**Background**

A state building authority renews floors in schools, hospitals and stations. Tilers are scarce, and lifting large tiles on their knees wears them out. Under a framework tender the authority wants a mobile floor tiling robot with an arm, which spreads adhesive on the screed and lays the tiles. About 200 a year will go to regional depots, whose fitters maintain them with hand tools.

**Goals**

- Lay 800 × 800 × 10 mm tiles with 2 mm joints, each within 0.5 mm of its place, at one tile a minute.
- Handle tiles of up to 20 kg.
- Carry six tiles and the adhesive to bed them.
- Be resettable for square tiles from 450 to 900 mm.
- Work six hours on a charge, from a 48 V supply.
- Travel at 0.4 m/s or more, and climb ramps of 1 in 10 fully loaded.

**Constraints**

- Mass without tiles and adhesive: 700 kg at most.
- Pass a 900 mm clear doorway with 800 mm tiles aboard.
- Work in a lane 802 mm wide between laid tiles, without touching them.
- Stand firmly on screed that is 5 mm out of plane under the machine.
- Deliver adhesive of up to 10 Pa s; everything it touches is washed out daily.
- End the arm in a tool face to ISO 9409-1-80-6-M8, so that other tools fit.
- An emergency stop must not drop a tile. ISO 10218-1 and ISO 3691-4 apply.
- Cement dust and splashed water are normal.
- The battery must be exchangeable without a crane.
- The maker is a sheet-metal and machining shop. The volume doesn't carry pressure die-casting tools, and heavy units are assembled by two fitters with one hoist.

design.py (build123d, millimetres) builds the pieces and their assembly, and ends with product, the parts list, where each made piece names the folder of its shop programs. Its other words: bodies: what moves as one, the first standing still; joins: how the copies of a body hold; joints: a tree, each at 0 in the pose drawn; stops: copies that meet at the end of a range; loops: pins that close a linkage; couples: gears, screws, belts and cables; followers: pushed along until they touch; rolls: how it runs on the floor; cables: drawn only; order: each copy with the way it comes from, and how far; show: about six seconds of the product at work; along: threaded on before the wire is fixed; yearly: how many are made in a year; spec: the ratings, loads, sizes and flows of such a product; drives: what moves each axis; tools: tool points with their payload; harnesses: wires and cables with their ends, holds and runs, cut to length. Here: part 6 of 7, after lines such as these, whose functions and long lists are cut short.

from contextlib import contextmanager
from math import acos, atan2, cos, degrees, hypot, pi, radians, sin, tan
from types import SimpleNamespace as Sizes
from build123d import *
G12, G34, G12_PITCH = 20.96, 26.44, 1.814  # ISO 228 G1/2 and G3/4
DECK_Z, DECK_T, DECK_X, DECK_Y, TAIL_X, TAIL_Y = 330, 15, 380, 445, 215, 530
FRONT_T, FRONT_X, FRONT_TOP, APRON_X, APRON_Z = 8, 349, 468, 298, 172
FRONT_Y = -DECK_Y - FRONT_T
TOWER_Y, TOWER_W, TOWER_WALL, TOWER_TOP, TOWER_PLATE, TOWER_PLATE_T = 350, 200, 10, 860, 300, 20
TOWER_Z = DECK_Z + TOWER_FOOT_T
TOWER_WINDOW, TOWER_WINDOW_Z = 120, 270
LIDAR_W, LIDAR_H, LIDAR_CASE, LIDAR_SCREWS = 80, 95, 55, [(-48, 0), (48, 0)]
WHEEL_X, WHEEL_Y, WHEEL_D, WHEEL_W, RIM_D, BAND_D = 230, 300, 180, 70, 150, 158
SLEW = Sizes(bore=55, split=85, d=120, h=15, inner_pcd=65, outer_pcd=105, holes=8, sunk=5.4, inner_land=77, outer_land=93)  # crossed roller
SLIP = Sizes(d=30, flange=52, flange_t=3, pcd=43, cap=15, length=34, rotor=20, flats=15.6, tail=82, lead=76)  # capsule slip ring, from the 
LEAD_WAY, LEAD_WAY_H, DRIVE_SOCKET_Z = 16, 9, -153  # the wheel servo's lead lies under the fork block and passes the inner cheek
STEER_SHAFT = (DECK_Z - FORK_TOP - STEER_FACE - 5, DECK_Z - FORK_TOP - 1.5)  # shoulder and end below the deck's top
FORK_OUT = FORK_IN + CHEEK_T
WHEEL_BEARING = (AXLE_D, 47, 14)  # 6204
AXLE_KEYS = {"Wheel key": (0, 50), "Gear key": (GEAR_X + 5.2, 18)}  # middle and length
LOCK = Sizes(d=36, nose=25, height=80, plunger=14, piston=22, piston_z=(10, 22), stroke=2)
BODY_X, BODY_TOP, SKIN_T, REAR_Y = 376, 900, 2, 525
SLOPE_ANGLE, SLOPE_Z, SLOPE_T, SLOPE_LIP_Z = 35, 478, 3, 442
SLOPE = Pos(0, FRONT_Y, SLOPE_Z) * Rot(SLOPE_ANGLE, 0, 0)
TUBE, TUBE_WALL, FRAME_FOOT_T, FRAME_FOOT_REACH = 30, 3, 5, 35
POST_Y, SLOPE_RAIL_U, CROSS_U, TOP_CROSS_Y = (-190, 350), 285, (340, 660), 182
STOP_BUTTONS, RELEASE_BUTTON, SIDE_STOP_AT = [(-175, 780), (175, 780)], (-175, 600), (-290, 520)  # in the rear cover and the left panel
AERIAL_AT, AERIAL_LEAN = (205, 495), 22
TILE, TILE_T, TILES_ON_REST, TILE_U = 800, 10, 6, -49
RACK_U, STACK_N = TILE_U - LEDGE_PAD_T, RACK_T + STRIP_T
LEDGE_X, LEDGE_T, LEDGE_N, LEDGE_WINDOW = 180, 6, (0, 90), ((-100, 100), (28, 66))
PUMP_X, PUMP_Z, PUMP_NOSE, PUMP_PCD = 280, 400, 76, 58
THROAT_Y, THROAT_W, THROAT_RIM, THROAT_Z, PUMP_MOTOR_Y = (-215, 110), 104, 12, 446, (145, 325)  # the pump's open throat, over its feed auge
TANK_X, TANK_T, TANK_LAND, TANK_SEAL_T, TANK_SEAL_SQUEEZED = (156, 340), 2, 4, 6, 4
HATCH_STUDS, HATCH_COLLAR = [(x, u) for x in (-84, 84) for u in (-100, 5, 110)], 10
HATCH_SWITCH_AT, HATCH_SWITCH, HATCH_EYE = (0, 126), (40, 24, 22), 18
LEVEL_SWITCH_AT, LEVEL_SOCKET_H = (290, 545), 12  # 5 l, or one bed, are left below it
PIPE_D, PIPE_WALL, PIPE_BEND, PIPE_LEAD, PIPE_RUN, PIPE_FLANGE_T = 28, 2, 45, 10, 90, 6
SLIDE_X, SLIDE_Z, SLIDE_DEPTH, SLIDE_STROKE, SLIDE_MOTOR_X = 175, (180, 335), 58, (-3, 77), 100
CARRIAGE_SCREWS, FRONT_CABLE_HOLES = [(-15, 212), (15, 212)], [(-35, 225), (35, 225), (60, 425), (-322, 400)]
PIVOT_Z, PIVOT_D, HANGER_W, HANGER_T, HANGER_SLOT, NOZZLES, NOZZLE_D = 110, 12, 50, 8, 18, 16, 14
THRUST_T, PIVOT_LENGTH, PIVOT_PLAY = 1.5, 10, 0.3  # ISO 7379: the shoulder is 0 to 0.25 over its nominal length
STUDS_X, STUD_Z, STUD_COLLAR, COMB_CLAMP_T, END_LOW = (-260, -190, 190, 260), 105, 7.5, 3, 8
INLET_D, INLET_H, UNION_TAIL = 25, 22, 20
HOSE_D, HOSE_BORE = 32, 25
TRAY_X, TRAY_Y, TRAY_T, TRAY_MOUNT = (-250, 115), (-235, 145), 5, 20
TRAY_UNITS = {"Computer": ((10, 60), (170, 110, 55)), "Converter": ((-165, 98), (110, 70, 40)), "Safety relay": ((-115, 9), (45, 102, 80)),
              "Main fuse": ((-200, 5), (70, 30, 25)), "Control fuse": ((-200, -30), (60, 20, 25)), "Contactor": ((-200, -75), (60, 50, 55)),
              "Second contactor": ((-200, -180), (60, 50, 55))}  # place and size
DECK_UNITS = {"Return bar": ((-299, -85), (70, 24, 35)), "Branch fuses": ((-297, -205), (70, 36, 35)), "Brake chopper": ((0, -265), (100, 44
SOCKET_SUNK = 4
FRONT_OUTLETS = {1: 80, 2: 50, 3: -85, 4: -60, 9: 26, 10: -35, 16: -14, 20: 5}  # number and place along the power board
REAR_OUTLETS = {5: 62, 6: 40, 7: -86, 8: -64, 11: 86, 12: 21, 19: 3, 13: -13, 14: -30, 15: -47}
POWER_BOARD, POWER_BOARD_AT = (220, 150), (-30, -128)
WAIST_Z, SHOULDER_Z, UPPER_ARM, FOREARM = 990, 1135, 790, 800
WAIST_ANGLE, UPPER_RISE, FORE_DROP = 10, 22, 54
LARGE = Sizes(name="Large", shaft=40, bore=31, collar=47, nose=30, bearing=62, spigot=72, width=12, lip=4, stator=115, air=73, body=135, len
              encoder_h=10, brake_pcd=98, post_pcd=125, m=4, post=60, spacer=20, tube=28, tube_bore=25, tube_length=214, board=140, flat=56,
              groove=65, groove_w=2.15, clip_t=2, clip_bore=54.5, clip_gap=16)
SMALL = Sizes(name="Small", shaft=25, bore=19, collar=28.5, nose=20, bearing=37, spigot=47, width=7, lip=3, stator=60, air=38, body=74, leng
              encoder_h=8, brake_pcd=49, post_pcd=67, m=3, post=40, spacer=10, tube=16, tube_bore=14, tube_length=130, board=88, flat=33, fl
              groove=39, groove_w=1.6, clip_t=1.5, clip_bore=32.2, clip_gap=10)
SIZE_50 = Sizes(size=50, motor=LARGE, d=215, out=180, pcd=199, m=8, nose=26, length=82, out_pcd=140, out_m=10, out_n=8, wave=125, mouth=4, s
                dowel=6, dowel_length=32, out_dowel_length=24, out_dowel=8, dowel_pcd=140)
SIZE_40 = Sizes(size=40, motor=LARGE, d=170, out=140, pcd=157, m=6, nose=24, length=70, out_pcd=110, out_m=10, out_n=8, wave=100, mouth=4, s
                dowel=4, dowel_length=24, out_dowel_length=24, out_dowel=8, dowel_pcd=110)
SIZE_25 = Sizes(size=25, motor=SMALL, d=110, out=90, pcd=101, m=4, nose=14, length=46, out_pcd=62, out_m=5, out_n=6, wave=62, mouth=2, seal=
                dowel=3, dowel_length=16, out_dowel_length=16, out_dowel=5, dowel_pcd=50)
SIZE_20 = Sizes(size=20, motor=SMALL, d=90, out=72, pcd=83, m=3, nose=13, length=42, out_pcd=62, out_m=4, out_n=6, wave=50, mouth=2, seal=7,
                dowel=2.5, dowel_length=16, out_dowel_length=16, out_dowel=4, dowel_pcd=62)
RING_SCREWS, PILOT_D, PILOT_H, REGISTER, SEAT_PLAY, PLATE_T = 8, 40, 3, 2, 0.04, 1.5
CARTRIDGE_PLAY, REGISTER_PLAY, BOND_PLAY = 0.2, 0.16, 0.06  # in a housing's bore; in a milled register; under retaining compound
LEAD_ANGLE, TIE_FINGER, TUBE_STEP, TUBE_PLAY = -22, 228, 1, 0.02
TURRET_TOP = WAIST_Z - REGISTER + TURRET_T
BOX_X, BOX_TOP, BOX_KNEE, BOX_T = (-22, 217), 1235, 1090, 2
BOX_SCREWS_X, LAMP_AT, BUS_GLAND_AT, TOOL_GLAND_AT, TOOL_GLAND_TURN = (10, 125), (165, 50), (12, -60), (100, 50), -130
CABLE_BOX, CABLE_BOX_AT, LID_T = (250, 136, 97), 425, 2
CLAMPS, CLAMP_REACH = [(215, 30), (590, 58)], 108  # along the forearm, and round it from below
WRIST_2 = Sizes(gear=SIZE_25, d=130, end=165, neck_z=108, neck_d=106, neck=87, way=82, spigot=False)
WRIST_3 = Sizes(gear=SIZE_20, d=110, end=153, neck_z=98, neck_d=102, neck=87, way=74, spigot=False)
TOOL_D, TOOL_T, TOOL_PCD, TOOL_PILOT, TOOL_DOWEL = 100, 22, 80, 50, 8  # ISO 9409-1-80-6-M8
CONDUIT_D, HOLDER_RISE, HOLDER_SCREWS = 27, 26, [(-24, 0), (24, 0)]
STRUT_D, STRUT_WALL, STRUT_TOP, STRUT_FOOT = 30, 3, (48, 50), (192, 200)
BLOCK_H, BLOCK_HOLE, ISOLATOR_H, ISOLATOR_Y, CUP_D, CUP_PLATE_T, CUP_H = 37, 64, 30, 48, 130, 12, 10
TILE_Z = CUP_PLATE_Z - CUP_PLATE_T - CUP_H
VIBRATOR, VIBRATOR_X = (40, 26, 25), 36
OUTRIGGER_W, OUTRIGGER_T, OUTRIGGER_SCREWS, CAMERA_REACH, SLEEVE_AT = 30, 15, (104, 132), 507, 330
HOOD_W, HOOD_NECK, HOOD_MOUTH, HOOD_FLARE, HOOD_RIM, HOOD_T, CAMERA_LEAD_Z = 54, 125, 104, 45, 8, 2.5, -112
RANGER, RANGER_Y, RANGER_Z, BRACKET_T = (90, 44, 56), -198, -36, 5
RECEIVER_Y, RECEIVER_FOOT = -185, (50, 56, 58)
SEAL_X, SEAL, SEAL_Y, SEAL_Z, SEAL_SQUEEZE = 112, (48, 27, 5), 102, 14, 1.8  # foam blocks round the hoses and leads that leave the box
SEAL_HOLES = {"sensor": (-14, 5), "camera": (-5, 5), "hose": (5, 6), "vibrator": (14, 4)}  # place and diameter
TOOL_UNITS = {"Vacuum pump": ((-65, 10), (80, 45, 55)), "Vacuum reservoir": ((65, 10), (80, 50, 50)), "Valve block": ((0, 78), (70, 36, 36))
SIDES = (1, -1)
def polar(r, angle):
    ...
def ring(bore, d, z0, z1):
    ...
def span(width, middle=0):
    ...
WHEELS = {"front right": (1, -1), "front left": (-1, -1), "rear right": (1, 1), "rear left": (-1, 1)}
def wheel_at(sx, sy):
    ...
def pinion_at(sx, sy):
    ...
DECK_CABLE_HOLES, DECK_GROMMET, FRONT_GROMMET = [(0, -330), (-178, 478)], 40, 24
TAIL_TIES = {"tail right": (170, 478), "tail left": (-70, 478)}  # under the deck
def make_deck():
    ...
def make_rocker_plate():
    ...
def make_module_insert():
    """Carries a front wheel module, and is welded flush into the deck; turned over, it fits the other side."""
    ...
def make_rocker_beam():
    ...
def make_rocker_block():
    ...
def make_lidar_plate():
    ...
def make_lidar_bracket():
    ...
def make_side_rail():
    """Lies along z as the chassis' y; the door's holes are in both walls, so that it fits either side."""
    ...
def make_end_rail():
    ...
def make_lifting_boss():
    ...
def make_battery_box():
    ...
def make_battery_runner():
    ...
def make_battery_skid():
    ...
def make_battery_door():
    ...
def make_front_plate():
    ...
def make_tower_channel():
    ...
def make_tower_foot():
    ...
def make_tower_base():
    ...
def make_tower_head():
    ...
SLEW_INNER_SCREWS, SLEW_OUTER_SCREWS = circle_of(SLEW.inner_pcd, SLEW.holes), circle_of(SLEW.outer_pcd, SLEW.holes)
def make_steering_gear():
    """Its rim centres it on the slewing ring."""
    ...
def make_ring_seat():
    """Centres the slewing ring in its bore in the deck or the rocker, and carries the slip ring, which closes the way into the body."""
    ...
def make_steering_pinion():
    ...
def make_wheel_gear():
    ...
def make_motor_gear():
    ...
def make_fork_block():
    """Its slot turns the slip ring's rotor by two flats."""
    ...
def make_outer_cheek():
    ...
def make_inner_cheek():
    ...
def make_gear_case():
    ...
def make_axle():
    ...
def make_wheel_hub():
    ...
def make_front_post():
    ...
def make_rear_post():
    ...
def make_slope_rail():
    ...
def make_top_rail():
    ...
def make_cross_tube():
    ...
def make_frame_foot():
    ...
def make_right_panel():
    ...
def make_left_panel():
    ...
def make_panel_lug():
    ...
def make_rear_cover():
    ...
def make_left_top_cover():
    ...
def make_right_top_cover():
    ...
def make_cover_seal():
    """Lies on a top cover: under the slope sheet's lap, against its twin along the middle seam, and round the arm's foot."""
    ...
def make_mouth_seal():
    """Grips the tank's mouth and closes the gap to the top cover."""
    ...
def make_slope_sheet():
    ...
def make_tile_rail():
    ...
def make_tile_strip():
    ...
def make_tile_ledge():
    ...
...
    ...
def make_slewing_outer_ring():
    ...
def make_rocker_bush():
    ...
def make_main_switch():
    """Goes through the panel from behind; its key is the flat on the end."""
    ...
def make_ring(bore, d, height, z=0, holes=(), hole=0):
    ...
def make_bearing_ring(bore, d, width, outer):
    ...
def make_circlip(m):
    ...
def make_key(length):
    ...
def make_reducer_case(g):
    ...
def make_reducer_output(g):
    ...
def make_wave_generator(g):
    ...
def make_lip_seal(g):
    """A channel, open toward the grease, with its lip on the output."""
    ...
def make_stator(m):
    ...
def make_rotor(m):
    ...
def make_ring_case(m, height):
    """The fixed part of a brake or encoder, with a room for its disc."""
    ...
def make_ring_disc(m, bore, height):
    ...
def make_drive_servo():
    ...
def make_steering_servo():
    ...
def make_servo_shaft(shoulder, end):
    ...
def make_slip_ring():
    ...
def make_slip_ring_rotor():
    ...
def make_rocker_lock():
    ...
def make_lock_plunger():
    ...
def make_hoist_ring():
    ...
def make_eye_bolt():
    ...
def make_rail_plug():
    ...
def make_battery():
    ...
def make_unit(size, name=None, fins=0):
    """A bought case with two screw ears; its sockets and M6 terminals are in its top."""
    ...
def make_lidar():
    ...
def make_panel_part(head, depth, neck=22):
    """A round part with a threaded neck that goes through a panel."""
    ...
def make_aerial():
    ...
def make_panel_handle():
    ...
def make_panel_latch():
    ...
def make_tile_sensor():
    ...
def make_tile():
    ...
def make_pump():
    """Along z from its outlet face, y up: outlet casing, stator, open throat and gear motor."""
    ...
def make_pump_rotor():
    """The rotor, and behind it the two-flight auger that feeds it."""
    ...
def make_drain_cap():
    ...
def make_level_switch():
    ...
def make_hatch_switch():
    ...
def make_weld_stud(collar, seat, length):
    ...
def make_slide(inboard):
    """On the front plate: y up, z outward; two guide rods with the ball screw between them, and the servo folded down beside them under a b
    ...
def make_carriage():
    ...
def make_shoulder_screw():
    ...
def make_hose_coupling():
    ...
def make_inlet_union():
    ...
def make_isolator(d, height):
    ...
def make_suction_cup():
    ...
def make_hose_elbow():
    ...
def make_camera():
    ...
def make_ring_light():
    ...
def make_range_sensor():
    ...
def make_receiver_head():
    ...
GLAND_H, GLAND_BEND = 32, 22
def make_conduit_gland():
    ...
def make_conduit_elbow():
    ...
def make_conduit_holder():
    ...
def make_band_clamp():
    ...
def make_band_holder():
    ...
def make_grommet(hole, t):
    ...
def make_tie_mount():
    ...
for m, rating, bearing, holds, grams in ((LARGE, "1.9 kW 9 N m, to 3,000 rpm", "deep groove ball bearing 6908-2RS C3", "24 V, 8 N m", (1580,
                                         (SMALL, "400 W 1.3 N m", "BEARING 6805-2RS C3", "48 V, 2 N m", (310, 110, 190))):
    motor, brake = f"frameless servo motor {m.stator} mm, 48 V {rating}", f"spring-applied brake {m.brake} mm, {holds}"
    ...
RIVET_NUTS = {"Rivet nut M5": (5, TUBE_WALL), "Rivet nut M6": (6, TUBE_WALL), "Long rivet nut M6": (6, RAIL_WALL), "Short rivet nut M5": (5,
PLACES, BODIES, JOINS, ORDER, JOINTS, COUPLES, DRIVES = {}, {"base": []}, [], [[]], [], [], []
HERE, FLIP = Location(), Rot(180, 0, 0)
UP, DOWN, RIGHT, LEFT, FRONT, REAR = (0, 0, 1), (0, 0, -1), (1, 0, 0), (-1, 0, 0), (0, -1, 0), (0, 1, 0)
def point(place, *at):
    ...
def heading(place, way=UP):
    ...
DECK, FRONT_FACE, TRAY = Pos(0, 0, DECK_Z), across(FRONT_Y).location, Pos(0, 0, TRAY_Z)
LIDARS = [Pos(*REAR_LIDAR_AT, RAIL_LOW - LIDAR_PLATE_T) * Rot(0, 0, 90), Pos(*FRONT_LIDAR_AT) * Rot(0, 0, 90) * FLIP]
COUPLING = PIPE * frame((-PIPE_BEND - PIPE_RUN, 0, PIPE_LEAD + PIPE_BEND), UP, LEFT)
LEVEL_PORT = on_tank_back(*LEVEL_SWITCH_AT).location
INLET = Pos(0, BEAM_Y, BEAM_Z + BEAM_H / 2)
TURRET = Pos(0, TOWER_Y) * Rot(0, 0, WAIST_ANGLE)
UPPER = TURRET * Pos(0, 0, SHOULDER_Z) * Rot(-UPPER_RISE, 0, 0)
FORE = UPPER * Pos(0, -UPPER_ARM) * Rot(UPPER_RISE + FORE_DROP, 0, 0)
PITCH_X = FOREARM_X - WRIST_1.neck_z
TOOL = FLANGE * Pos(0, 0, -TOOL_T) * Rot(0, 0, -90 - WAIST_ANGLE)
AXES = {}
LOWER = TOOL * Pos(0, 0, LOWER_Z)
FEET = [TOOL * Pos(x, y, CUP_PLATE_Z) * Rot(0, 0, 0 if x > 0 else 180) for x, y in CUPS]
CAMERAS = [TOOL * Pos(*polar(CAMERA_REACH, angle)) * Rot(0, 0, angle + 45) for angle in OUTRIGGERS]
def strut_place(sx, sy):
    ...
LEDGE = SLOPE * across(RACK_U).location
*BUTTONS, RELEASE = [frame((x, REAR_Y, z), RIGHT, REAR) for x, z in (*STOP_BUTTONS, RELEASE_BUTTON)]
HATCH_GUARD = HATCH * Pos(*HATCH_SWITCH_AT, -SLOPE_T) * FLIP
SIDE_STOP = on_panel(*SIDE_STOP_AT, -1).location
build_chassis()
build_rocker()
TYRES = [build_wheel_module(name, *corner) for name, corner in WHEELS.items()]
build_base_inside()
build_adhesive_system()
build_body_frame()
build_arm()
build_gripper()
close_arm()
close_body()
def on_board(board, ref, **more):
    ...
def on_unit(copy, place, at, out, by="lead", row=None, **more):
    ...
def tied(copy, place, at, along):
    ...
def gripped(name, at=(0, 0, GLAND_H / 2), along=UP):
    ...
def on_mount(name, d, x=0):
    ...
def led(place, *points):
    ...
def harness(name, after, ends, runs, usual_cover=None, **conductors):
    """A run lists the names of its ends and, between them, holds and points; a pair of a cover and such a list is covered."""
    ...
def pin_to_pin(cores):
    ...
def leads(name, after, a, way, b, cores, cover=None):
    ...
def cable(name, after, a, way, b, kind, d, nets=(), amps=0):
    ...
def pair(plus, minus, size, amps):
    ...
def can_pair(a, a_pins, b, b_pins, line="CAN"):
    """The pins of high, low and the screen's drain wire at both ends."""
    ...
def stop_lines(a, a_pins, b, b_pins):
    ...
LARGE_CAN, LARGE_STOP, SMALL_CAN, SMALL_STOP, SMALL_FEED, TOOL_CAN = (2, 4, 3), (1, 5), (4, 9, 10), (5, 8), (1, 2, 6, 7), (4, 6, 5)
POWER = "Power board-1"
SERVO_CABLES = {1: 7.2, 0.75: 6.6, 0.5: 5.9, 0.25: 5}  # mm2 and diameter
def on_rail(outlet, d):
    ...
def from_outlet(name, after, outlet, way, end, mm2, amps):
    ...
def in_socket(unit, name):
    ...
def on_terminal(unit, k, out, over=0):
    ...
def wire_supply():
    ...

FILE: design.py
def wire_base():
    after = "@tank"
    for k, (name, (sx, sy)) in enumerate(WHEELS.items()):
        (x, y), (px, py) = wheel_at(sx, sy), pinion_at(sx, sy)
        drive_x, steer_x = (POWER_BOARD_AT[0] + (FRONT_OUTLETS | REAR_OUTLETS)[2 * k + n] for n in (1, 2))
        if sy < 0:
            way = [[drive_x + sx * 20, -198, 495], [sx * 155, -248, 515], [x - sx * 10, y + 8, 450]]
            steer_way, steer_end = [[steer_x, -200, 490], [sx * 55 + steer_x / 4 - 5, -265, 490]], ((px - sx * 30, py, 470), (-sx, 0, 0))
        else:
            way = [[drive_x + sx * 15, -30, 495], [sx * 125, 90, 450], on_mount(name, SERVO_CABLES[1]), [sx * 160, 265, 425]]
            steer_way, steer_end = [[steer_x + sx * 8, -30, 510], [sx * 85, 130, 490]], ((px - sx * 30, py, 470), (-sx, 0, 0))
        slip_ring, servo = PLACES["Slip ring"][k], PLACES["Drive servo"][k]
        from_outlet(f"{name.capitalize()} wheel cable", after, 2 * k + 1, way, on_unit(f"Slip ring-{k + 1}", slip_ring, (0, 0, SLIP.cap), UP), 1, 8.5)
        leads(f"{name.capitalize()} fork leads", f"Gear case-{k + 1}", on_unit(f"Slip ring rotor-{k + 1}", slip_ring, (-SLIP.rotor / 2, 0, -SLIP.lead), LEFT),
              led(slip_ring, (-FORK_OUT, 0, -SLIP.lead), (-FORK_OUT - 14, 24, -SLIP.lead)),
              on_unit(f"Drive servo-{k + 1}", servo, (0, -30, DRIVE_SOCKET_Z), FRONT, "M12 power 4", exit=heading(servo, (1, 0, 1))),
              pair(f"OUT{2 * k + 1}", "GND", "AWG18 silicone", 8.5) + [("CANH", "AWG22 silicone yellow", 0.1), ("CANL", "AWG22 silicone green", 0.1)], "twisted")
        from_outlet(f"{name.capitalize()} steering cable", after, 2 * k + 2, steer_way, on_unit(f"Steering servo-{k + 1}", HERE, *steer_end), 0.75, 4.5)
    harness("Pump cable", after, {"a": on_board(POWER, 11, keyed="numbered sleeve"), "b": on_unit("Pump-1", HERE, (PUMP_X - 40, PUMP_MOTOR_Y[0] + 14, PUMP_Z + 12), LEFT)},
            [["a", on_rail(11, 8), [68, -35, 490], [100, 40, 465], [120, 130, 440], [175, 158, 415], "b"]], "braid",
            wires=twin_feed(16, 9, "OUT11"), cables=[can_pair("a", (3, 6), "b", (3, 6)) | {"kind": "2x0.25 screened twisted pair cable", "d": 4}])
    from_outlet("Level switch cable", after, 19, [[-20, -25, 500], [50, 100, 445], on_mount("locks", 5, 3), [110, 222, 470], [190, 232, 512]], on_unit("Level switch-1", LEVEL_PORT, (-11, 0, LEVEL_SOCKET_H + 32), LEFT), 0.25, 0.1)
    tie, (right, left) = on_mount("locks", 5, -3), (on_unit(f"Rocker lock-{k}", place, (0, -LOCK.d / 2, LOCK.height - 12), FRONT) for k, place in enumerate(PLACES["Rocker lock"], 1))
    harness("Rocker lock leads", after, {"a": in_socket("Safety relay", "rocker"), "right": right, "left": left},
            [["a", [-70, 45, 490], [45, 110, 440], tie], [tie, [105, 225, 415], "right"], [tie, [20, 232, 410], [-105, 235, 420], "left"]], "sleeve",
            wires=[[net, f"a.{first + pin}", f"{ram}.{pin}", size, amps] for ram, first in (("right", 0), ("left", 2)) for pin, (net, size, amps) in enumerate(pair("ROCKER", "GND", "AWG22", 0.35), 1)])
    taped = {"by": "tape", "on": "Cross tube-2", "at": point(SLOPE, 20, CROSS_U[1] - TUBE / 2 - 2.3, -SLOPE_T - TUBE / 2), "along": list(RIGHT)}
    cable("Hatch switch cable", "@body frame", in_socket("Safety relay", "hatch"), [[-100, 20, 560], [-70, 70, 780], taped],
          on_unit("Hatch switch-1", HATCH_GUARD, (-HATCH_SWITCH[0] / 2, 0, 15), LEFT), "4x0.25 cable", 4.5, ("+24V", "GND", "HATCH1", "HATCH2"), 0.1)
    leads("Pressure switch leads", "Pressure switch-1", on_unit("Pressure switch-1", PLACES["Pressure switch"][0], (0, 0, 42), UP),
          [[185, -375, 385], [182, -300, 355], on_mount("pump nose", 3.3), on_mount("pump motor", 3.3), [200, 125, 355]],
          on_unit("Pump-1", HERE, (PUMP_X - 40, PUMP_MOTOR_Y[0] + 14, PUMP_Z - 18), LEFT), pair("ENABLE", "PRESSURE", "AWG24 silicone", 0.05), "sleeve")
    for k, (side, slide) in enumerate(zip(SIDES, ("Right slide", "Left slide"))):
        way = [[side * 22 - 30, -225, 480], [side * 9, -315, 420], [side * 9, -332, 300], [side * 30, -400, 228], [side * 35, FRONT_Y, 225], [side * 28, -500, 258], [side * 28, -492, 305]]
        from_outlet(f"{slide} cable", "Left slide-1", 9 + k, way, on_unit(f"{slide}-1", FRONT_FACE, (side * (SLIDE_X - SLIDE_MOTOR_X), SLIDE_Z[1] - 11, 32), (-side, 0, 0)), 0.5, 2.5)
    from_outlet("Tile sensor cable", "@tile rack", 16, [[-35, -230, 520], [20, -350, 460], [60, FRONT_Y, 425], [60, -515, 432], [70, -548, 482]],
                on_unit("Tile sensor-1", LEDGE, (120, 80, LEDGE_T + 13), LEFT), 0.25, 0.1)
    x, y = DECK_CABLE_HOLES[1]
    for unit, side, kind in (("Safety relay", -1, "8x0.14 screened cable"), ("Computer", 1, "Cat6")):
        nets = lambda lidar: ["+24V", "GND", *(f"{lidar}{net}" for net in ("OSSD1", "OSSD2", "A1", "A2", "B1", "B2"))] * (side < 0)
        end = in_socket(unit, "lidar")
        way = [[end["at"][0] - 8, 85, 495], on_mount("lidar", 5, 3.5 * side), [-165 + 5 * side, 300, 440], [-225, 420, 420], [x - 12, y - 5 * side, DECK_Z + 15], [x + 40, y - 4 * side, 283],
               *(on_mount(name, 5, -3.5 * side) for name in reversed(TAIL_TIES))]
        cable(f"Lidar to {unit.lower()}", after, end, way, on_unit("Lidar-1", LIDARS[0], (18 - 8 * side, LIDAR_W / 2, -20), REAR), kind, 5, nets("REAR"), 0.2)
        end, (hole_x, hole_z) = in_socket(unit, "front lidar"), FRONT_CABLE_HOLES[-1]
        way = [[end["at"][0] - 25, -40, 545], [-280, -230, 460], on_mount("front lidar", 5, 3.5 * side), [hole_x + 3.5 * side, FRONT_Y, hole_z]]
        cable(f"Front lidar to {unit.lower()}", after, end, way, on_unit("Lidar-2", LIDARS[1], (32 - 4 * side, 32 + 4 * side, -LIDAR_CASE), DOWN), kind, 5, nets("FRONT"), 0.2)
    cable("Aerial cable", "@right top cover", in_socket("Computer", "aerial"), [[80, 55, 455], on_mount("aerial", 3), [125, 400, 560], [205, 470, 730]],
          on_unit("Aerial-1", HERE, (*AERIAL_AT, BODY_TOP - 12), DOWN), "coax", 3)
    button = lambda copy, place: on_unit(copy, place, (0, 0, -40), DOWN, "ferrule", RIGHT, pitch=5)
    x, z = STOP_BUTTONS[0]
    fork = {"at": [x + 20, 400, z - 120], "along": [0, 0.6, 0.8]}
    harness("Stop circuit", "@rear cover", {"relay": in_socket("Safety relay", "stops"), "left": button("Stop button-1", BUTTONS[0]), "right": button("Stop button-2", BUTTONS[1])},
            [["relay", [-132, 58, 480], on_mount("stops", 5), fork], [fork, [x, 440, z - 30], "left"], [fork, [-100, 470, z - 60], [100, 465, z - 40], [155, 448, z - 15], "right"]], "braid",
            wires=[[f"STOP{channel}{leg}", a, b, "AWG20 orange", 0.1] for channel, pin in (("A", 1), ("B", 3))
                   for leg, (a, b) in enumerate(((f"relay.{pin}", f"left.{pin}"), (f"left.{pin + 1}", f"right.{pin}"), (f"right.{pin + 1}", f"relay.{pin + 1}")))])
    leads("Side stop leads", "@left panel", in_socket("Safety relay", "side stop"), [[-160, -15, 515], [-285, -190, 450], on_mount("front guard", 5, -3.5), [-295, -350, 440], [-270, -310, 500]],
          button("Stop button-3", SIDE_STOP), [(f"SIDE{net}", "AWG20 orange", 0.1) for net in ("A0", "A1", "B0", "B1")], "braid")
    leads("Release leads", "@rear cover", in_socket("Safety relay", "release"), [[-95, 70, 480], on_mount("release", 5), [-125, 235, 460], [-170, 400, 570]],
          button("Release button-1", RELEASE), [(f"RELEASE{net}", "AWG20 blue", 0.1) for net in ("A0", "A1", "B0", "B1")], "braid")


def wire_joint(name, axis):
    """Motor, brake and encoder leads pass the board's flat."""
    m, base, large = axis.motor, axis.base, axis.motor is LARGE
    outlet = lambda copy, d, angle, z: on_unit(copy, base, (*polar(d / 2, angle), z), (*polar(1, angle), 0))
    board, rim = board_z(m), polar(m.body / 2 + (10 if large else 6), LEAD_ANGLE)
    crest = (58, -25, board + 52) if large else (33, -14, board + 30)
    phases = [(phase, f"AWG{14 if large else 18} silicone {colour}", 17 if large else 8) for phase, colour in zip("UVW", ("red", "white", "black"))]
    leads(f"{name.capitalize()} motor leads", axis.plate, outlet(axis.stator, m.stator, LEAD_ANGLE, lead_z(m)),
          led(base, (*rim, lead_z(m) + 20), (*rim, board), crest), on_board(axis.board, 3, fitted_in_place=True), phases * (2 if large else 1))
    signals = lambda *nets: [(net, f"AWG28 silicone {colour}", 0.05) for net, colour in zip(("+3V3", "GND", *nets), ("red", "black", "white", "blue"))]
    top = brake_z(m) + m.brake_h
    for ref, what, copy, z, y, cores in ((4, "brake", axis.brake, top - 5, 3 if large else 0, pair("COIL", "BRAKE", "AWG26 silicone", 0.3)),
                                        (5, "motor encoder", axis.encoders[0], top + m.encoder_h / 2, 16 if large else 9, signals("A", "B")),
                                        (6, "output encoder", axis.encoders[1], top + 1.5 * m.encoder_h, 28 if large else 17, signals("CLOCK", "DATA"))):
        leads(f"{name.capitalize()} {what} leads", axis.plate, outlet(copy, m.brake, degrees(atan2(y, m.flat + 4)), z),
              led(base, (m.flat + 6, y, board), (m.flat + 1, y - 2, board + 20 + 2 * (ref == 6))), on_board(axis.board, ref), cores)


def twin_feed(awg, amps, plus, a_pins=(1, 2, 4, 5), b_pins=(1, 2, 4, 5)):
    feed, back = pair(plus, "GND", f"AWG{awg} silicone", amps)
    return [[net, f"a.{near}", f"b.{far}", size, load] for (net, size, load), near, far in zip((feed, feed, back, back), a_pins, b_pins)]


def wrist_end(name, ref):
    return on_board(AXES[name].board, ref, keyed="in and out are alike", amps=8.5)


def arm_ends(key, name, ref, **more):
    """The supply plug and the signal plug on a large board: 1 is the way in, and 2 the way out."""
    return {end: on_board(AXES[name].board, ref + step, keyed="in and out are alike", **more) for end, step in ((key, 0), (f"{key} signals", 7))}


def arm_feed(amps):
    feed, back = pair("+48V", "GND", "AWG16 silicone", amps / 4)
    return [feed] * 4 + [back] * 4


def arm_bus(name, after, near, far, runs, amps, **more):
    harness(name, after, arm_ends("a", near, 2, **more) | arm_ends("b", far, 1, fitted_in_place=True), runs, "braid",
            wires=pin_to_pin(arm_feed(amps)) + stop_lines("a signals", LARGE_STOP, "b signals", LARGE_STOP), cables=[can_pair("a signals", LARGE_CAN, "b signals", LARGE_CAN)])


def on_plate(name, angle, r, d):
    """A tie on a spoke of a joint's cable plate."""
    axis = AXES[name]
    return tied(axis.plate, axis.base, (*polar(r, angle), cable_plate_z(axis.motor) + PLATE_T + d / 2), (*polar(1, angle), 0))


CONDUIT = "conduit 20"


def wire_arm():
    for name, axis in AXES.items():
        wire_joint(name, axis)
    waist, shoulder, elbow, pitch, turn, flange = (axis.base for axis in AXES.values())
    window_y, window_z = TOWER_Y - TOWER_W / 2, TOWER_Z + TOWER_PLATE_T + TOWER_WINDOW_Z
    tie = on_mount("arm fuse", 10)
    harness("Arm supply", "@waist", {"plus": on_terminal("Branch fuses", 0, REAR), "minus": on_terminal("Return bar", 0, FRONT), "b": arm_ends("b", "waist", 1)["b"]},
            [["plus", [-310, -155, 358], tie], ["minus", [-310, -128, 358], tie],
             ("braid", [tie, [-130, -90, 340], [-50, 60, 340], on_mount("tower", 10), [-30, 195, 400], [10, 185, 550], [20, window_y, window_z], *led(waist, (5, 50, 255)), "b"])],
            wires=[[net, "minus.1" if net == "GND" else "plus.1", f"b.{pin}", size, amps] for pin, (net, size, amps) in enumerate(arm_feed(60), 1)])
    fork = {"at": [-5, 110, 560], "along": [0, 0.9, 0.4]}
    harness("Arm signals", "@waist", {"a": on_board(POWER, 12), "stop": in_socket("Safety relay", "arm"), "b": arm_ends("b", "waist", 1)["b signals"]},
            [["a", on_rail(12, 2.8), [-10, -20, 505], fork], ("twisted", ["stop", [-80, 10, 510], fork]), ("braid", [fork, [0, window_y, window_z], *led(waist, (-20, 55, 250)), "b"])],
            wires=stop_lines("stop", (1, 3), "b", LARGE_STOP), cables=[can_pair("a", (1, 3, 2), "b", LARGE_CAN, "ARM")])
    below, above = on_plate("waist", 180, 42, 11), on_mount("turret bus", 11)
    arm_bus("Waist bus", "@shoulder", "waist", "shoulder",
            [("ties", ["a", *led(waist, (-42, -50, 232), (-76, -25, 222)), below]), ("ties", ["a signals", *led(waist, (-15, -70, 200), (-62, -55, 195), (-74, -15, 192)), below]),
             [below, *led(waist, (-12, 0, 194), (-3, 0, 160), (-4, 0, -90)), *led(TURRET, (22, 9, TURRET_TOP + 16)), above],
             ("ties", [above, *led(shoulder, (85, 32, 205), (30, 50, 235)), "b"]), ("ties", [above, *led(shoulder, (90, 50, 195), (30, 78, 205), (-20, 66, 205)), "b signals"])], 56)
    out, box_in, box_out, into = (gripped(name) for name in ("bus", "bus in", "bus out", "elbow"))
    arm_bus("Upper arm bus", "@shoulder box", "shoulder", "elbow",
            [("ties", ["a", *led(shoulder, (-36, -68, 228), (-48, -92, 180), (-55, -72, 100)), out]),
             ("ties", ["a signals", *led(shoulder, (-8, -72, 198), (-22, -84, 160), (-45, -66, 90)), out]),
             (CONDUIT, [out, *led(TURRET, (0, -80, 1380), (-45, -185, 1465), (-90, -275, 1425)), box_in]),
             [box_in, *led(UPPER, (-115, -CABLE_BOX_AT, 25)), box_out],
             (CONDUIT, [box_out, *led(UPPER, (-100, -540, 190), (-60, -630, 245), (-15, -725, 200)), into]),
             ("ties", [into, *led(elbow, (-79, 14, 85), (-66, 48, 150), (-38, 58, 215)), "b"]),
             ("ties", [into, *led(elbow, (-79, 4, 90), (-74, 28, 160), (-48, 46, 200)), "b signals"])], 45, fitted_in_place=True)
    fork = {"at": point(elbow, 38, -68, 160), "along": heading(elbow, (0.4, 0.1, -1))}
    harness("Forearm bus", "@wrist pitch", {"a": on_board(AXES["elbow"].board, 10), "a signals": arm_ends("a", "elbow", 2)["a signals"], "b": wrist_end("wrist pitch", 1)},
            [["a", *led(elbow, (-35, -42, 215), (10, -66, 210)), fork], ("ties", ["a signals", *led(elbow, (8, -68, 200)), fork]),
             [fork, *led(elbow, (62, -48, 75), (84, -12, 38), (120, 0, 34)), *led(pitch, (150, 0, 57), (62, 18, 66), (34, 37, 100), (15, 41, 132)), "b"]], "braid",
            wires=twin_feed(18, 7.5, "WRIST>+48V", (1, 2, 3, 4), SMALL_FEED) + stop_lines("a signals", LARGE_STOP, "b", SMALL_STOP), cables=[can_pair("a signals", LARGE_CAN, "b", SMALL_CAN)])
    for name, near, far, base, way in (("Wrist bus", "wrist pitch", "wrist turn", pitch, led(turn, (75, 0, 62), (50, 18, 72), (33, 38, 100), (15, 41, 132))),
                                       ("Hand bus", "wrist turn", "flange", turn, led(flange, (75, 0, 56), (44, 8, 72), (43, 8, 108), (28, 14, 132), (8, 24, 134)))):
        harness(name, f"@{far}", {"a": wrist_end(near, 2), "b": wrist_end(far, 1) | {"fitted_in_place": True}},
                [["a", *led(base, (-16, -40, 133), (-28, -34, 121)), on_plate(near, TIE_FINGER, 22, 6.6), *led(base, (-3, -3, 117), (0, 0, 90), (0, 0, -40)), *way, "b"]],
                wires=twin_feed(18, 5, "+48V", SMALL_FEED, SMALL_FEED) + stop_lines("a", SMALL_STOP, "b", SMALL_STOP), cables=[can_pair("a", SMALL_CAN, "b", SMALL_CAN)])
    leads("Lamp leads", "@shoulder box", on_board(AXES["shoulder"].board, 7), led(shoulder, (-45, 46, 210)), on_unit("Status lamp-1", TURRET, (*LAMP_AT, BOX_TOP - 14), DOWN), pair("AUX", "GND", "AWG24 silicone", 0.1))
    out, box_in, box_out, into = gripped("tool", (GLAND_H - 5, 0, GLAND_BEND), RIGHT), gripped("tool in"), gripped("tool out"), gripped("gripper")
    side = gripped("elbow side", (0, 0, HOLDER_RISE), REAR)
    bands = [gripped(f"band {k}", (CLAMP_REACH, 0, 0)) for k in (1, 2)]
    inline = lambda way, mate: {"by": "Micro-Fit 2x3", "amps": 8.5, "body": "turret", "at": point(TURRET, 192, -20, 1125), "out": list(way), "row": heading(TURRET, REAR), "mates": mate}
    feed = lambda plus: pin_to_pin(pair(plus, "GND", "AWG18 silicone", 4.5))
    harness("Tool supply", "@shoulder", {"a": on_board(POWER, 13, amps=8.5), "b": inline(DOWN, "Tool cable.a")},
            [["a", on_rail(13, 5.6), [-40, 0, 540], [-20, window_y, window_z], *led(waist, (52, -62, 227)), on_plate("waist", 300, 42, 5.6), *led(waist, (9, -12, 190), (6, -3, 160), (7, 0, -90)),
              *led(TURRET, (18, -9, TURRET_TOP + 11)), on_mount("turret tool", 5.6), *led(TURRET, (160, -18, 1052)), "b"]], "braid",
            wires=feed("OUT13>+24V"), cables=[can_pair("a", TOOL_CAN, "b", TOOL_CAN, "TOOL")])
    # The loop in the gripper box lets its lid be lifted off with the cable plugged in
    harness("Tool cable", "@shoulder box", {"a": inline(UP, "Tool supply.b"), "b": on_board("Tool board-1", 1, amps=8.5)},
            [["a", *led(TURRET, (172, 5, 1195), (125, 45, 1203), (100, 50, 1230)), out],
             (CONDUIT, [out, *led(TURRET, (20, -25, 1275), (-50, -120, 1275)), box_in]),
             [box_in, *led(UPPER, (-72, -CABLE_BOX_AT, 25)), box_out],
             (CONDUIT, [box_out, *led(UPPER, (-70, -490, 190), (-35, -570, 225), (-5, -640, 130)), side, bands[0], *led(FORE, (8, -400, -140)), bands[1],
                        *led(FORE, (-30, -730, -200), (-110, -860, -190)), *led(TOOL, (0, 64, -45), (0, -45, -80)), into]),
             [into, *led(LOWER, (22, -48, 66), (62, 0, 68), (35, 45, 68), (2, 0, 68), (0, -50, 56)), "b"]], "braid",
            wires=feed("+24V"), cables=[can_pair("a", TOOL_CAN, "b", TOOL_CAN)])


def wire_gripper():
    after, board = "@range sensor", "Tool board-1"
    sealed = lambda sx, sy, hole: gripped((sx, sy), (SEAL_HOLES[hole][0], SEAL_Z, 0))
    sensor = lambda name, ref, way, end: cable(name, after, on_board(board, ref, keyed="all sensor sockets are alike", fitted_in_place=True), way, end, "4x0.25 twisted pair cable", SENSOR_CABLE_D,
                                                       ("SENSORS", "GND", "CANH", "CANL"), 0.3)
    on_strut = lambda k, angle, along: tied(f"Strut-{k + 1}", strut_place(*CORNERS[k]), (*polar((STRUT_D + SENSOR_CABLE_D) / 2, angle), along), UP)
    for k, (side, angle) in enumerate(zip(SIDES, OUTRIGGERS)):
        bar = TOOL * Rot(0, 0, angle)
        eye = {"by": f"Cable sleeve-{k + 1}", "at": point(bar, SLEEVE_AT, 0, SLEEVE_EYE_Z), "along": heading(bar, RIGHT)}
        way = [*led(LOWER, (side * 62, -72, 68), (side * 103, -66, 40)), sealed(side, -1, "camera"), *led(LOWER, (side * 110, -150, 70)), on_strut(k, 90 + 90 * side, 220), *led(bar, (140, -side * 12, -35), (220, 0, -8)),
               eye, *led(CAMERAS[k], (-side * 95, 100, -60), (-side * 50, 112, -125))]
        sensor(f"{('Right', 'Left')[k]} camera cable", 2 + k, way, on_unit(f"Camera-{k + 1}", CAMERAS[k], (0, 22 - SOCKET_SUNK, CAMERA_LEAD_Z), REAR, "M8 4"))
    inner_way = lambda side: [*led(LOWER, (side * 40, -55, 62), (side * 90, -55, 35)), sealed(side, -1, "sensor")]
    sensor("Range sensor cable", 4, [*inner_way(-1), *led(LOWER, (-98, -140, 60)), on_strut(1, 50, 180), *led(TOOL, (-40, -125, -85))], on_unit("Range sensor-1", TOOL, (-25, RANGER_Y + RANGER[1] / 2, RANGER_Z - 30), REAR))
    sensor("Receiver cable", 5, [*inner_way(1), *led(LOWER, (85, -150, 20))], on_unit("Receiver foot-1", LOWER, (RECEIVER_FOOT[1] / 2, RECEIVER_Y + 15, 30), RIGHT))
    port = lambda unit, at, out: on_unit(f"{unit}-1", LOWER * Pos(*TOOL_UNITS[unit][0]), at, out, "fitting")
    hose = lambda name, a, way, b: cable(name, after, a, way, b, "PU hose 6x4", 6)
    for k, (sx, sy) in enumerate(CORNERS):
        corner = lambda *points: led(LOWER, *[(sx * x, sy * y, z) for x, y, z in points])
        inside = corner((95, 74, 42)) if sy < 0 else corner((90, -40, 62), (118, 50, 45))
        leads(f"Vibrator {k + 1} leads", after, on_board(board, 6 + k, keyed="all vibrator sockets are alike", fitted_in_place=True),
              inside + [sealed(sx, sy, "vibrator")] + corner((150, 128, 14), (195, 108, 0), (230, 125, -52)),
              on_unit(f"Vibrator-{k + 1}", FEET[k], (VIBRATOR_X, -sx * sy * VIBRATOR[0] / 2, 15), (0, -sx * sy, 0)), pair("SHAKERS", "SHAKE", "AWG24 silicone", 0.7), "sleeve")
        inside = corner((100, -62, 22), (116, 0, 18)) if sy < 0 else corner((75, 76, 20), (105, 70, 16))
        hose(f"Cup {k + 1} hose", port("Valve block", (sx * 35, sy * 8, 24), (sx, 0, 0)), inside + [sealed(sx, sy, "hose")] + corner((102, 155, 6), (108, 200, -38)),
             on_unit(f"Hose elbow-{k + 1}", FEET[k], (-20, 0, 14), LEFT, "fitting"))
    hose("Pump hose", port("Vacuum pump", (40, -10, 38), RIGHT), [], port("Vacuum reservoir", (-40, -10, 38), LEFT))
    hose("Reservoir hose", port("Vacuum reservoir", (-40, 14, 20), LEFT), led(LOWER, (2, 33, 20)), port("Valve block", (-6, -18, 20), FRONT))
    leads("Vacuum pump leads", after, on_board(board, 10, keyed="by its length"), [], on_unit("Vacuum pump-1", LOWER, (-45, -12.5, 42), FRONT), pair("SUCTION", "PUMP", "AWG24 silicone", 0.9))
    leads("Valve leads", after, on_board(board, 11), led(LOWER, (-8, 20, 62)), on_unit("Valve block-1", LOWER, (-15, 78, 36), UP),
          [(net, f"AWG26 {colour}", 0.2) for net, colour in (("SUCTION", "red"), ("VALVE", "blue"), ("VACUUM", "white"), ("GND", "black"))])


wire_supply()
wire_base()
wire_arm()
wire_gripper()
# Convoluted PTFE hose DN25 in stainless braid, 16 bar, 275 long, which bends to R50: its arch is R75 with the spreader down and R53 at full lift
ADHESIVE_HOSE = {"d": HOSE_D, "finish": "stainless steel",
                 "through": [["base", point(COUPLING, 0, 0, 30), heading(COUPLING)], ["spreader", point(INLET, 0, 0, INLET_H + UNION_TAIL), list(DOWN)]]}

# ================================================================ one cycle of the work
BED, LANE_STEP = 7, TILE + 2  # the combed adhesive's height; a tile and its joint


def turn_about(axis, start, end):
    return degrees(atan2(start.cross(end).dot(axis), start.dot(end)))


def carrying(tile):
    """The arm's six angles that bring the middle of the tile's back to this place."""
    up, front = Vector(heading(tile)), Vector(heading(tile, FRONT))
    wrist = Vector(point(tile, 0, 0, TILE_T - TILE_Z + TOOL_T + WRIST_3.neck_z)) - Vector(0, TOWER_Y, SHOULDER_Z)
    waist = degrees(atan2(wrist.Y, wrist.X) + acos((PITCH_X - WRIST_2.neck) / hypot(wrist.X, wrist.Y)))
    sideways, outward = Vector(polar(1, waist)), Vector(polar(1, waist - 90))
    hand = sideways.cross(up).normalized()
    knuckle = wrist - hand * (WRIST_2.neck_z + WRIST_3.neck)
    reach = hypot(knuckle.dot(outward), knuckle.Z)
    corner = lambda a, b, opposite: degrees(acos((a * a + b * b - opposite * opposite) / (2 * a * b)))
    shoulder = degrees(atan2(knuckle.Z, knuckle.dot(outward))) + corner(UPPER_ARM, reach, FOREARM) - UPPER_RISE
    elbow = corner(UPPER_ARM, FOREARM, reach) - (180 - UPPER_RISE - FORE_DROP)
    angles = (waist - WAIST_ANGLE, shoulder, elbow, turn_about(-sideways, outward, hand) - shoulder - elbow,
              turn_about(hand, hand.cross(sideways), up), turn_about(-up, hand, front) - WAIST_ANGLE)
    return {name: round(angle, 1) for name, angle in zip(AXES, angles)}


def over_bed(height, ahead=0, right=0, turn=0):
    return carrying(Pos(right, TOOL.position.Y - ahead, height) * Rot(0, 0, turn))


def over_rest(gap):
    return carrying(SLOPE * Pos(0, TILE_U + TILE / 2 + 4, STACK_N + TILES_ON_REST * TILE_T + gap))


def steered(angle):
    return {f"{name} steering": angle for name in WHEELS}


SHOW = [{"move": move, "seconds": seconds} for move, seconds in (
    (over_bed(620) | {"roll": LANE_STEP / 2, "pump": 1080}, 1),  # backs along the lane and combs a bed
    (over_rest(110) | {"roll": LANE_STEP, "pump": 2160}, 1),
    (over_rest(3), 0.5),  # takes a tile
    (over_rest(110), 0.4),
    (over_bed(640, 100, 330, 45), 1.2),  # swings it out
    (over_bed(200), 1),  # sights the corners
    (over_bed(BED), 0.7),  # beds it
    (steered(90) | {"spreader lift": 70, "spreader roll": 0}, 0.7))]  # lifts the spreader and sets the wheels for the next lane

# ================================================================ assembly
if __name__ == "__main__":
    def copies(name, piece):
        return [place * piece for place in PLACES[name]]

    assembly = Compound(children=[
        *copies("Deck", make_deck()),  # Deck
        *copies("Side rail", make_side_rail()),  # Side rail
        *copies("Lifting boss", make_lifting_boss()),  # Lifting boss
        *copies("End rail", make_end_rail()),  # End rail
        *copies("Front plate", make_front_plate()),  # Front plate
        *copies("Battery box", make_battery_box()),  # Battery box
        *copies("Battery runner", make_battery_runner()),  # Battery runner
        *copies("Steering gear", make_steering_gear()),  # Steering gear
        *copies("Fork block", make_fork_block()),  # Fork block
        *copies("Inner cheek", make_inner_cheek()),  # Inner cheek
        *copies("Axle", make_axle()),  # Axle
        *copies("Wheel hub", make_wheel_hub()),  # Wheel hub
        *copies("Outer cheek", make_outer_cheek()),  # Outer cheek
        *copies("Motor gear", make_motor_gear()),  # Motor gear
        *copies("Wheel gear", make_wheel_gear()),  # Wheel gear
        *copies("Gear case", make_gear_case()),  # Gear case
        *copies("Steering pinion", make_steering_pinion()),  # Steering pinion
        *copies("Tower base", make_tower_base()),  # Tower base
        *copies("Tower channel", make_tower_channel()),  # Tower channel
        *copies("Tower head", make_tower_head()),  # Tower head
        *copies("Electrics tray", make_electrics_tray()),  # Electrics tray
        *copies("Power board", make_power_board()),  # Power board
        *copies("Front tie rail", make_front_tie_rail()),  # Front tie rail
        *copies("Rear tie rail", make_rear_tie_rail()),  # Rear tie rail
        *copies("Tank floor", make_tank_floor()),  # Tank floor
        *copies("Tank roof", make_tank_roof()),  # Tank roof
        *copies("Inner tank side", make_inner_tank_side()),  # Inner tank side
        *copies("Outer tank side", make_outer_tank_side()),  # Outer tank side
        *copies("Adhesive pipe", make_adhesive_pipe()),  # Adhesive pipe
        *copies("Pipe flange", make_pipe_flange()),  # Pipe flange
        *copies("Spreader beam", make_spreader_beam()),  # Spreader beam
        *copies("Spreader inlet", make_spreader_inlet()),  # Spreader inlet
        *copies("Pivot boss", make_pivot_boss()),  # Pivot boss
        *copies("Spreader end", make_spreader_end()),  # Spreader end
        *copies("Comb", make_comb()),  # Comb
        *copies("Comb clamp", make_comb_clamp()),  # Comb clamp
        *copies("Pivot hanger", make_pivot_hanger()),  # Pivot hanger
        *copies("Slotted hanger", make_slotted_hanger()),  # Slotted hanger
        *copies("Top rail", make_top_rail()),  # Top rail
        *copies("Slope rail", make_slope_rail()),  # Slope rail
        *copies("Front post", make_front_post()),  # Front post
        *copies("Frame foot", make_frame_foot()),  # Frame foot
        *copies("Rear post", make_rear_post()),  # Rear post
        *copies("Cross tube", make_cross_tube()),  # Cross tube
        *copies("Arm foot", make_arm_foot()),  # Arm foot
        *copies("Motor housing 40", make_motor_housing_40()),  # Motor housing 40
        *copies("Large rotor shaft", make_large_rotor_shaft()),  # Large rotor shaft
        *copies("Large shield", make_large_shield()),  # Large shield
        *copies("Large wire tube", make_large_wire_tube()),  # Large wire tube
        *copies("Large driver board", make_large_driver_board()),  # Large driver board
        *copies("Large cable plate", make_large_cable_plate()),  # Large cable plate
        *copies("Turret plate", make_turret_plate()),  # Turret plate
        *copies("Shoulder housing", make_shoulder_housing()),  # Shoulder housing
        *copies("Motor housing 50", make_motor_housing_50()),  # Motor housing 50
        *copies("Upper arm", make_upper_arm()),  # Upper arm
        *copies("Elbow housing", make_elbow_housing()),  # Elbow housing
        *copies("Upper arm cover", make_upper_arm_cover()),  # Upper arm cover
        *copies("Forearm tube", make_forearm_tube()),  # Forearm tube
        *copies("Pitch housing", make_pitch_housing()),  # Pitch housing
        *copies("Motor housing 25", make_motor_housing_25()),  # Motor housing 25
        *copies("Small rotor shaft", make_small_rotor_shaft()),  # Small rotor shaft
        *copies("Small shield", make_small_shield()),  # Small shield
        *copies("Small wire tube", make_small_wire_tube()),  # Small wire tube
        *copies("Small driver board", make_small_driver_board()),  # Small driver board
        *copies("Small cable plate", make_small_cable_plate()),  # Small cable plate
        *copies("Output flange", make_output_flange()),  # Output flange
        *copies("Turn housing", make_turn_housing()),  # Turn housing
        *copies("Flange housing", make_flange_housing()),  # Flange housing
        *copies("Motor housing 20", make_motor_housing_20()),  # Motor housing 20
        *copies("Tool flange", make_tool_flange()),  # Tool flange
        *copies("Lower frame", make_lower_frame()),  # Lower frame
        *copies("Strut", make_strut()),  # Strut
        *copies("Gripper hub", make_gripper_hub()),  # Gripper hub
        *copies("Centring plug", make_centring_plug()),  # Centring plug
        *copies("Cup plate", make_cup_plate()),  # Cup plate
        *copies("Foot block", make_foot_block()),  # Foot block
        *copies("Tool board", make_tool_board()),  # Tool board
        *copies("Outrigger", make_outrigger()),  # Outrigger
        *copies("Cable sleeve", make_cable_sleeve()),  # Cable sleeve
        *copies("Camera hood", make_camera_hood()),  # Camera hood
        *copies("Sensor bracket", make_sensor_bracket()),  # Sensor bracket
        *copies("Gripper box", make_gripper_box()),  # Gripper box
        *copies("Wrist cap gasket", make_wrist_cap_gasket()),  # Wrist cap gasket
        *copies("Wrist cap", make_wrist_cap()),  # Wrist cap

        *copies("Flange cap gasket", make_flange_cap_gasket()),  # Flange cap gasket
        *copies("Flange cap", make_flange_cap()),  # Flange cap
        *copies("Elbow cover plate", make_elbow_cover_plate()),  # Elbow cover plate
        *copies("Elbow cover", make_elbow_cover()),  # Elbow cover
        *copies("Cable box", make_cable_box()),  # Cable box
        *copies("Shoulder box", make_shoulder_box()),  # Shoulder box
        *copies("Shoulder box side", make_shoulder_box_side()),  # Shoulder box side
        *copies("Slide cover", make_slide_cover()),  # Slide cover
        *copies("Rear cover", make_rear_cover()),  # Rear cover
        *copies("Right top cover", make_right_top_cover()),  # Right top cover
        *copies("Left top cover", make_left_top_cover()),  # Left top cover
        *copies("Tank lid", make_tank_lid()),  # Tank lid
        *copies("Slope sheet", make_slope_sheet()),  # Slope sheet
        *copies("Tile ledge", make_tile_ledge()),  # Tile ledge
        *copies("Tile rail", make_tile_rail()),  # Tile rail
        *copies("Tile strip", make_tile_strip()),  # Tile strip
        *copies("Right panel", make_right_panel()),  # Right panel
        *copies("Panel lug", make_panel_lug()),  # Panel lug
        *copies("Left panel", make_left_panel()),  # Left panel
        *copies("Battery door", make_battery_door()),  # Battery door
        *copies("Lidar plate", make_lidar_plate()),  # Lidar plate
        *copies("Battery skid", make_battery_skid()),  # Battery skid
        *copies("Rocker plate", make_rocker_plate()),  # Rocker plate
        *copies("Rocker beam", make_rocker_beam()),  # Rocker beam
        *copies("Rocker block", make_rocker_block()),  # Rocker block
        *copies("Ring seat", make_ring_seat()),  # Ring seat
        *copies("Tower foot", make_tower_foot()),  # Tower foot
        *copies("Tank seal", make_tank_seal()),  # Tank seal
        *copies("Tank chute", make_tank_chute()),  # Tank chute
        *copies("Grid lug", make_grid_lug()),  # Grid lug
        *copies("Tank grid", make_tank_grid()),  # Tank grid
        *copies("Distributor", make_distributor()),  # Distributor
        *copies("Spreader gasket", make_spreader_gasket()),  # Spreader gasket
        *copies("Front cable seal", make_front_cable_seal()),  # Front cable seal
        *copies("Rear cable seal", make_rear_cable_seal()),  # Rear cable seal
        *copies("Shoulder box wall", make_shoulder_box_wall()),  # Shoulder box wall
        *copies("Shoulder box lug", make_shoulder_box_lug()),  # Shoulder box lug
        *copies("Shoulder box seal", make_shoulder_box_seal()),  # Shoulder box seal
        *copies("Shoulder box side seal", make_shoulder_box_side_seal()),  # Shoulder box side seal
        *copies("Gripper box seal", make_gripper_box_seal()),  # Gripper box seal
        *copies("Elbow gasket", make_elbow_gasket()),  # Elbow gasket
        *copies("Ledge pad", make_ledge_pad()),  # Ledge pad
        *copies("Gripper box end", make_gripper_box_end()),  # Gripper box end
        *copies("Module insert", make_module_insert()),  # Module insert
        *copies("Lidar bracket", make_lidar_bracket()),  # Lidar bracket
        *copies("Hatch neck", make_hatch_neck()),  # Hatch neck
        *copies("Hatch gasket", make_hatch_gasket()),  # Hatch gasket
        *copies("Hatch lid", make_hatch_lid()),  # Hatch lid
        *copies("Cover seal", make_cover_seal()),  # Cover seal
        *copies("Mouth seal", make_mouth_seal()),  # Mouth seal
        *copies("Slip ring", make_slip_ring()),  # Slip ring
        *copies("Slip ring rotor", make_slip_ring_rotor()),  # Slip ring rotor
        *copies("Rocker lock", make_rocker_lock()),  # Rocker lock
        *copies("Lock plunger", make_lock_plunger()),  # Lock plunger
        *copies("Drain cap", make_drain_cap()),  # Drain cap
        *copies("Level socket", make_ring(G12, 30, LEVEL_SOCKET_H)),  # Level socket
        *copies("Level switch", make_level_switch()),  # Level switch
        *copies("Hatch switch", make_hatch_switch()),  # Hatch switch
        *copies("Hatch stud", make_weld_stud(HATCH_COLLAR, TANK_SEAL_SQUEEZED, 15)),  # Hatch stud
        *copies("Hatch nut", make_nut(6, 10, 5.2)),  # Hatch nut
        *copies("Hoist ring", make_hoist_ring()),  # Hoist ring
        *copies("Rail plug", make_rail_plug()),  # Rail plug
        *copies("Slewing inner ring", make_ring(SLEW.bore, SLEW.split, SLEW.h, 0, SLEW_INNER_SCREWS, 5)),  # Slewing inner ring
        *copies("Slewing outer ring", make_slewing_outer_ring()),  # Slewing outer ring
        *copies("Wheel bearing inner", make_bearing_ring(*WHEEL_BEARING, False)),  # Wheel bearing inner
        *copies("Wheel bearing outer", make_bearing_ring(*WHEEL_BEARING, True)),  # Wheel bearing outer
        *copies("Wheel key", make_key(AXLE_KEYS["Wheel key"][1])),  # Wheel key
        *copies("Tyre band", revolved(ring(RIM_D, BAND_D, *span(WHEEL_W)), 1)),  # Tyre band
        *copies("Tyre", revolved(ring(BAND_D, WHEEL_D, *span(WHEEL_W)), 2)),  # Tyre
        *copies("Drive servo", make_drive_servo()),  # Drive servo
        *copies("Drive shaft", make_servo_shaft(14, 33.5)),  # Drive shaft
        *copies("Gear key", make_key(AXLE_KEYS["Gear key"][1])),  # Gear key
        *copies("Shaft end washer", make_ring(5.3, 20, 1.5)),  # Shaft end washer
        *copies("Axle end washer", make_ring(6.4, 25, 1.5)),  # Axle end washer
        *copies("Steering servo", make_steering_servo()),  # Steering servo
        *copies("Steering shaft", make_servo_shaft(*STEER_SHAFT)),  # Steering shaft
        *copies("Battery", make_battery()),  # Battery
        *copies("Lidar", make_lidar()),  # Lidar
        *copies("Deck grommet", make_grommet(DECK_GROMMET, DECK_T)),  # Deck grommet
        *copies("Front grommet", make_grommet(FRONT_GROMMET, FRONT_T)),  # Front grommet
        *copies("Tie mount", make_tie_mount()),  # Tie mount
        *copies("Tray mount", make_isolator(20, TRAY_MOUNT)),  # Tray mount
        *copies("Computer", make_unit(TRAY_UNITS["Computer"][1], "Computer", fins=8)),  # Computer
        *copies("Converter", make_unit(TRAY_UNITS["Converter"][1], "Converter", fins=4)),  # Converter
        *copies("Safety relay", make_unit(TRAY_UNITS["Safety relay"][1], "Safety relay")),  # Safety relay
        *copies("Main fuse", make_unit(TRAY_UNITS["Main fuse"][1], "Main fuse")),  # Main fuse
        *copies("Control fuse", make_unit(TRAY_UNITS["Control fuse"][1], "Control fuse")),  # Control fuse
        *copies("Contactor", make_unit(TRAY_UNITS["Contactor"][1], "Contactor")),  # Contactor
        *copies("Return bar", make_unit(DECK_UNITS["Return bar"][1], "Return bar")),  # Return bar
        *copies("Pump", make_pump()),  # Pump
        *copies("Pump rotor", make_pump_rotor()),  # Pump rotor
        *copies("Pipe seal", make_o_ring(PIPE_D, 3)),  # Pipe seal
        *copies("Hose coupling", make_hose_coupling()),  # Hose coupling
        *copies("Right slide", make_slide(-1)),  # Right slide
        *copies("Carriage", make_carriage()),  # Carriage
        *copies("Left slide", make_slide(1)),  # Left slide
        *copies("Comb stud", make_weld_stud(STUD_COLLAR, 1, 14)),  # Comb stud
        *copies("Comb nut", make_nut(6, 10, 5.2, 7)),  # Comb nut
        *copies("Thrust washer", make_ring(PIVOT_D + 0.2, 24, THRUST_T)),  # Thrust washer
        *copies("Shoulder screw", make_shoulder_screw()),  # Shoulder screw
        *copies("Large bearing inner", make_bearing_ring(LARGE.shaft, LARGE.bearing, LARGE.width, False)),  # Large bearing inner
        *copies("Large bearing outer", make_bearing_ring(LARGE.shaft, LARGE.bearing, LARGE.width, True)),  # Large bearing outer
        *copies("Large circlip", make_circlip(LARGE)),  # Large circlip
        *copies("Large stator", make_stator(LARGE)),  # Large stator
        *copies("Large rotor", make_rotor(LARGE)),  # Large rotor
        *copies("Large wave spring", make_ring(LARGE.bearing - 7, LARGE.bearing - 0.5, 1)),  # Large wave spring
        *copies("Reducer case 40", make_reducer_case(SIZE_40)),  # Reducer case 40
        *copies("Reducer output 40", make_reducer_output(SIZE_40)),  # Reducer output 40
        *copies("Wave generator 40", make_wave_generator(SIZE_40)),  # Wave generator 40
        *copies("Large brake", make_ring_case(LARGE, LARGE.brake_h)),  # Large brake
        *copies("Large brake disc", make_ring_disc(LARGE, LARGE.shaft + BOND_PLAY, LARGE.brake_h)),  # Large brake disc
        *copies("Large motor encoder", make_ring_case(LARGE, LARGE.encoder_h)),  # Large motor encoder
        *copies("Large motor encoder ring", make_ring_disc(LARGE, LARGE.shaft + 0.06, LARGE.encoder_h)),  # Large motor encoder ring
        *copies("Large output encoder", make_ring_case(LARGE, LARGE.encoder_h)),  # Large output encoder
        *copies("Large output encoder ring", make_ring_disc(LARGE, LARGE.tube, LARGE.encoder_h)),  # Large output encoder ring
        *copies("Lip seal 40", make_lip_seal(SIZE_40)),  # Lip seal 40
        *copies("Reducer case 50", make_reducer_case(SIZE_50)),  # Reducer case 50
        *copies("Reducer output 50", make_reducer_output(SIZE_50)),  # Reducer output 50
        *copies("Wave generator 50", make_wave_generator(SIZE_50)),  # Wave generator 50
        *copies("Lip seal 50", make_lip_seal(SIZE_50)),  # Lip seal 50
        *copies("Eye bolt", make_eye_bolt()),  # Eye bolt
        *copies("Conduit gland", make_conduit_gland()),  # Conduit gland
        *copies("Conduit holder", make_conduit_holder()),  # Conduit holder
        *copies("Band clamp", make_band_clamp()),  # Band clamp
        *copies("Band holder", make_band_holder()),  # Band holder
        *copies("Small bearing inner", make_bearing_ring(SMALL.shaft, SMALL.bearing, SMALL.width, False)),  # Small bearing inner
        *copies("Small bearing outer", make_bearing_ring(SMALL.shaft, SMALL.bearing, SMALL.width, True)),  # Small bearing outer
        *copies("Small circlip", make_circlip(SMALL)),  # Small circlip
        *copies("Small stator", make_stator(SMALL)),  # Small stator
        *copies("Small rotor", make_rotor(SMALL)),  # Small rotor
        *copies("Small wave spring", make_ring(SMALL.bearing - 7, SMALL.bearing - 0.5, 1)),  # Small wave spring
        *copies("Reducer case 25", make_reducer_case(SIZE_25)),  # Reducer case 25
        *copies("Reducer output 25", make_reducer_output(SIZE_25)),  # Reducer output 25
        *copies("Wave generator 25", make_wave_generator(SIZE_25)),  # Wave generator 25
        *copies("Small brake", make_ring_case(SMALL, SMALL.brake_h)),  # Small brake
        *copies("Small brake disc", make_ring_disc(SMALL, SMALL.shaft + BOND_PLAY, SMALL.brake_h)),  # Small brake disc
        *copies("Small motor encoder", make_ring_case(SMALL, SMALL.encoder_h)),  # Small motor encoder
        *copies("Small motor encoder ring", make_ring_disc(SMALL, SMALL.shaft + 0.06, SMALL.encoder_h)),  # Small motor encoder ring
        *copies("Small output encoder", make_ring_case(SMALL, SMALL.encoder_h)),  # Small output encoder
        *copies("Small output encoder ring", make_ring_disc(SMALL, SMALL.tube, SMALL.encoder_h)),  # Small output encoder ring
        *copies("Lip seal 25", make_lip_seal(SIZE_25)),  # Lip seal 25
        *copies("Reducer case 20", make_reducer_case(SIZE_20)),  # Reducer case 20
        *copies("Reducer output 20", make_reducer_output(SIZE_20)),  # Reducer output 20
        *copies("Wave generator 20", make_wave_generator(SIZE_20)),  # Wave generator 20
        *copies("Lip seal 20", make_lip_seal(SIZE_20)),  # Lip seal 20
        *copies("Suction cup", make_suction_cup()),  # Suction cup
        *copies("Hose elbow", make_hose_elbow()),  # Hose elbow
        *copies("Vibrator", make_unit(VIBRATOR)),  # Vibrator
        *copies("Isolator", make_isolator(25, ISOLATOR_H)),  # Isolator
        *copies("Vacuum pump", make_unit(TOOL_UNITS["Vacuum pump"][1])),  # Vacuum pump
        *copies("Vacuum reservoir", make_unit(TOOL_UNITS["Vacuum reservoir"][1])),  # Vacuum reservoir
        *copies("Valve block", make_unit(TOOL_UNITS["Valve block"][1])),  # Valve block
        *copies("Receiver foot", make_unit(RECEIVER_FOOT)),  # Receiver foot
        *copies("Receiver head", make_receiver_head()),  # Receiver head
        *copies("Camera", make_camera()),  # Camera
        *copies("Ring light", make_ring_light()),  # Ring light
        *copies("Range sensor", make_range_sensor()),  # Range sensor
        *copies("Gland nut", make_nut(25, 30, 5)),  # Gland nut
        *copies("Status lamp", make_panel_part([(52, 0), (52, 28), (47, 40), (35, 49), (18, 54), (0, 55)], 14)),  # Status lamp
        *copies("Panel nut", make_nut(22, 27, 5)),  # Panel nut
        *copies("Conduit elbow", make_conduit_elbow()),  # Conduit elbow
        *copies("Rivet nut M5", make_rivet_nut(*RIVET_NUTS["Rivet nut M5"])),  # Rivet nut M5
        *copies("Rivet nut M6", make_rivet_nut(*RIVET_NUTS["Rivet nut M6"])),  # Rivet nut M6
        *copies("Inlet union", make_inlet_union()),  # Inlet union
        *copies("Stop button", make_panel_part([(30, 0), (30, 14), (40, 16), (40, 24), (28, 30), (0, 30)], 40)),  # Stop button
        *copies("Main switch", make_main_switch()),  # Main switch
        *copies("Charge socket", make_panel_part([(40, 0), (40, 4), (35, 4), (35, 22), (31, 26), (0, 26)], 12, 25)),  # Charge socket
        *copies("Aerial", make_aerial()),  # Aerial
        *copies("Tile sensor", make_tile_sensor()),  # Tile sensor
        *copies("Panel handle", make_panel_handle()),  # Panel handle
        *copies("Handle nut", make_nut(3, 5.5, 2.4)),  # Handle nut
        *copies("Panel latch", make_panel_latch()),  # Panel latch
        *copies("Long rivet nut M6", make_rivet_nut(*RIVET_NUTS["Long rivet nut M6"])),  # Long rivet nut M6
        *copies("Door knob", make_panel_part([(27, 0), (27, 3), (20, 6), (0, 6)], 12)),  # Door knob
        *copies("Tile", make_tile()),  # Tile
        *copies("Rocker bush", make_rocker_bush()),  # Rocker bush
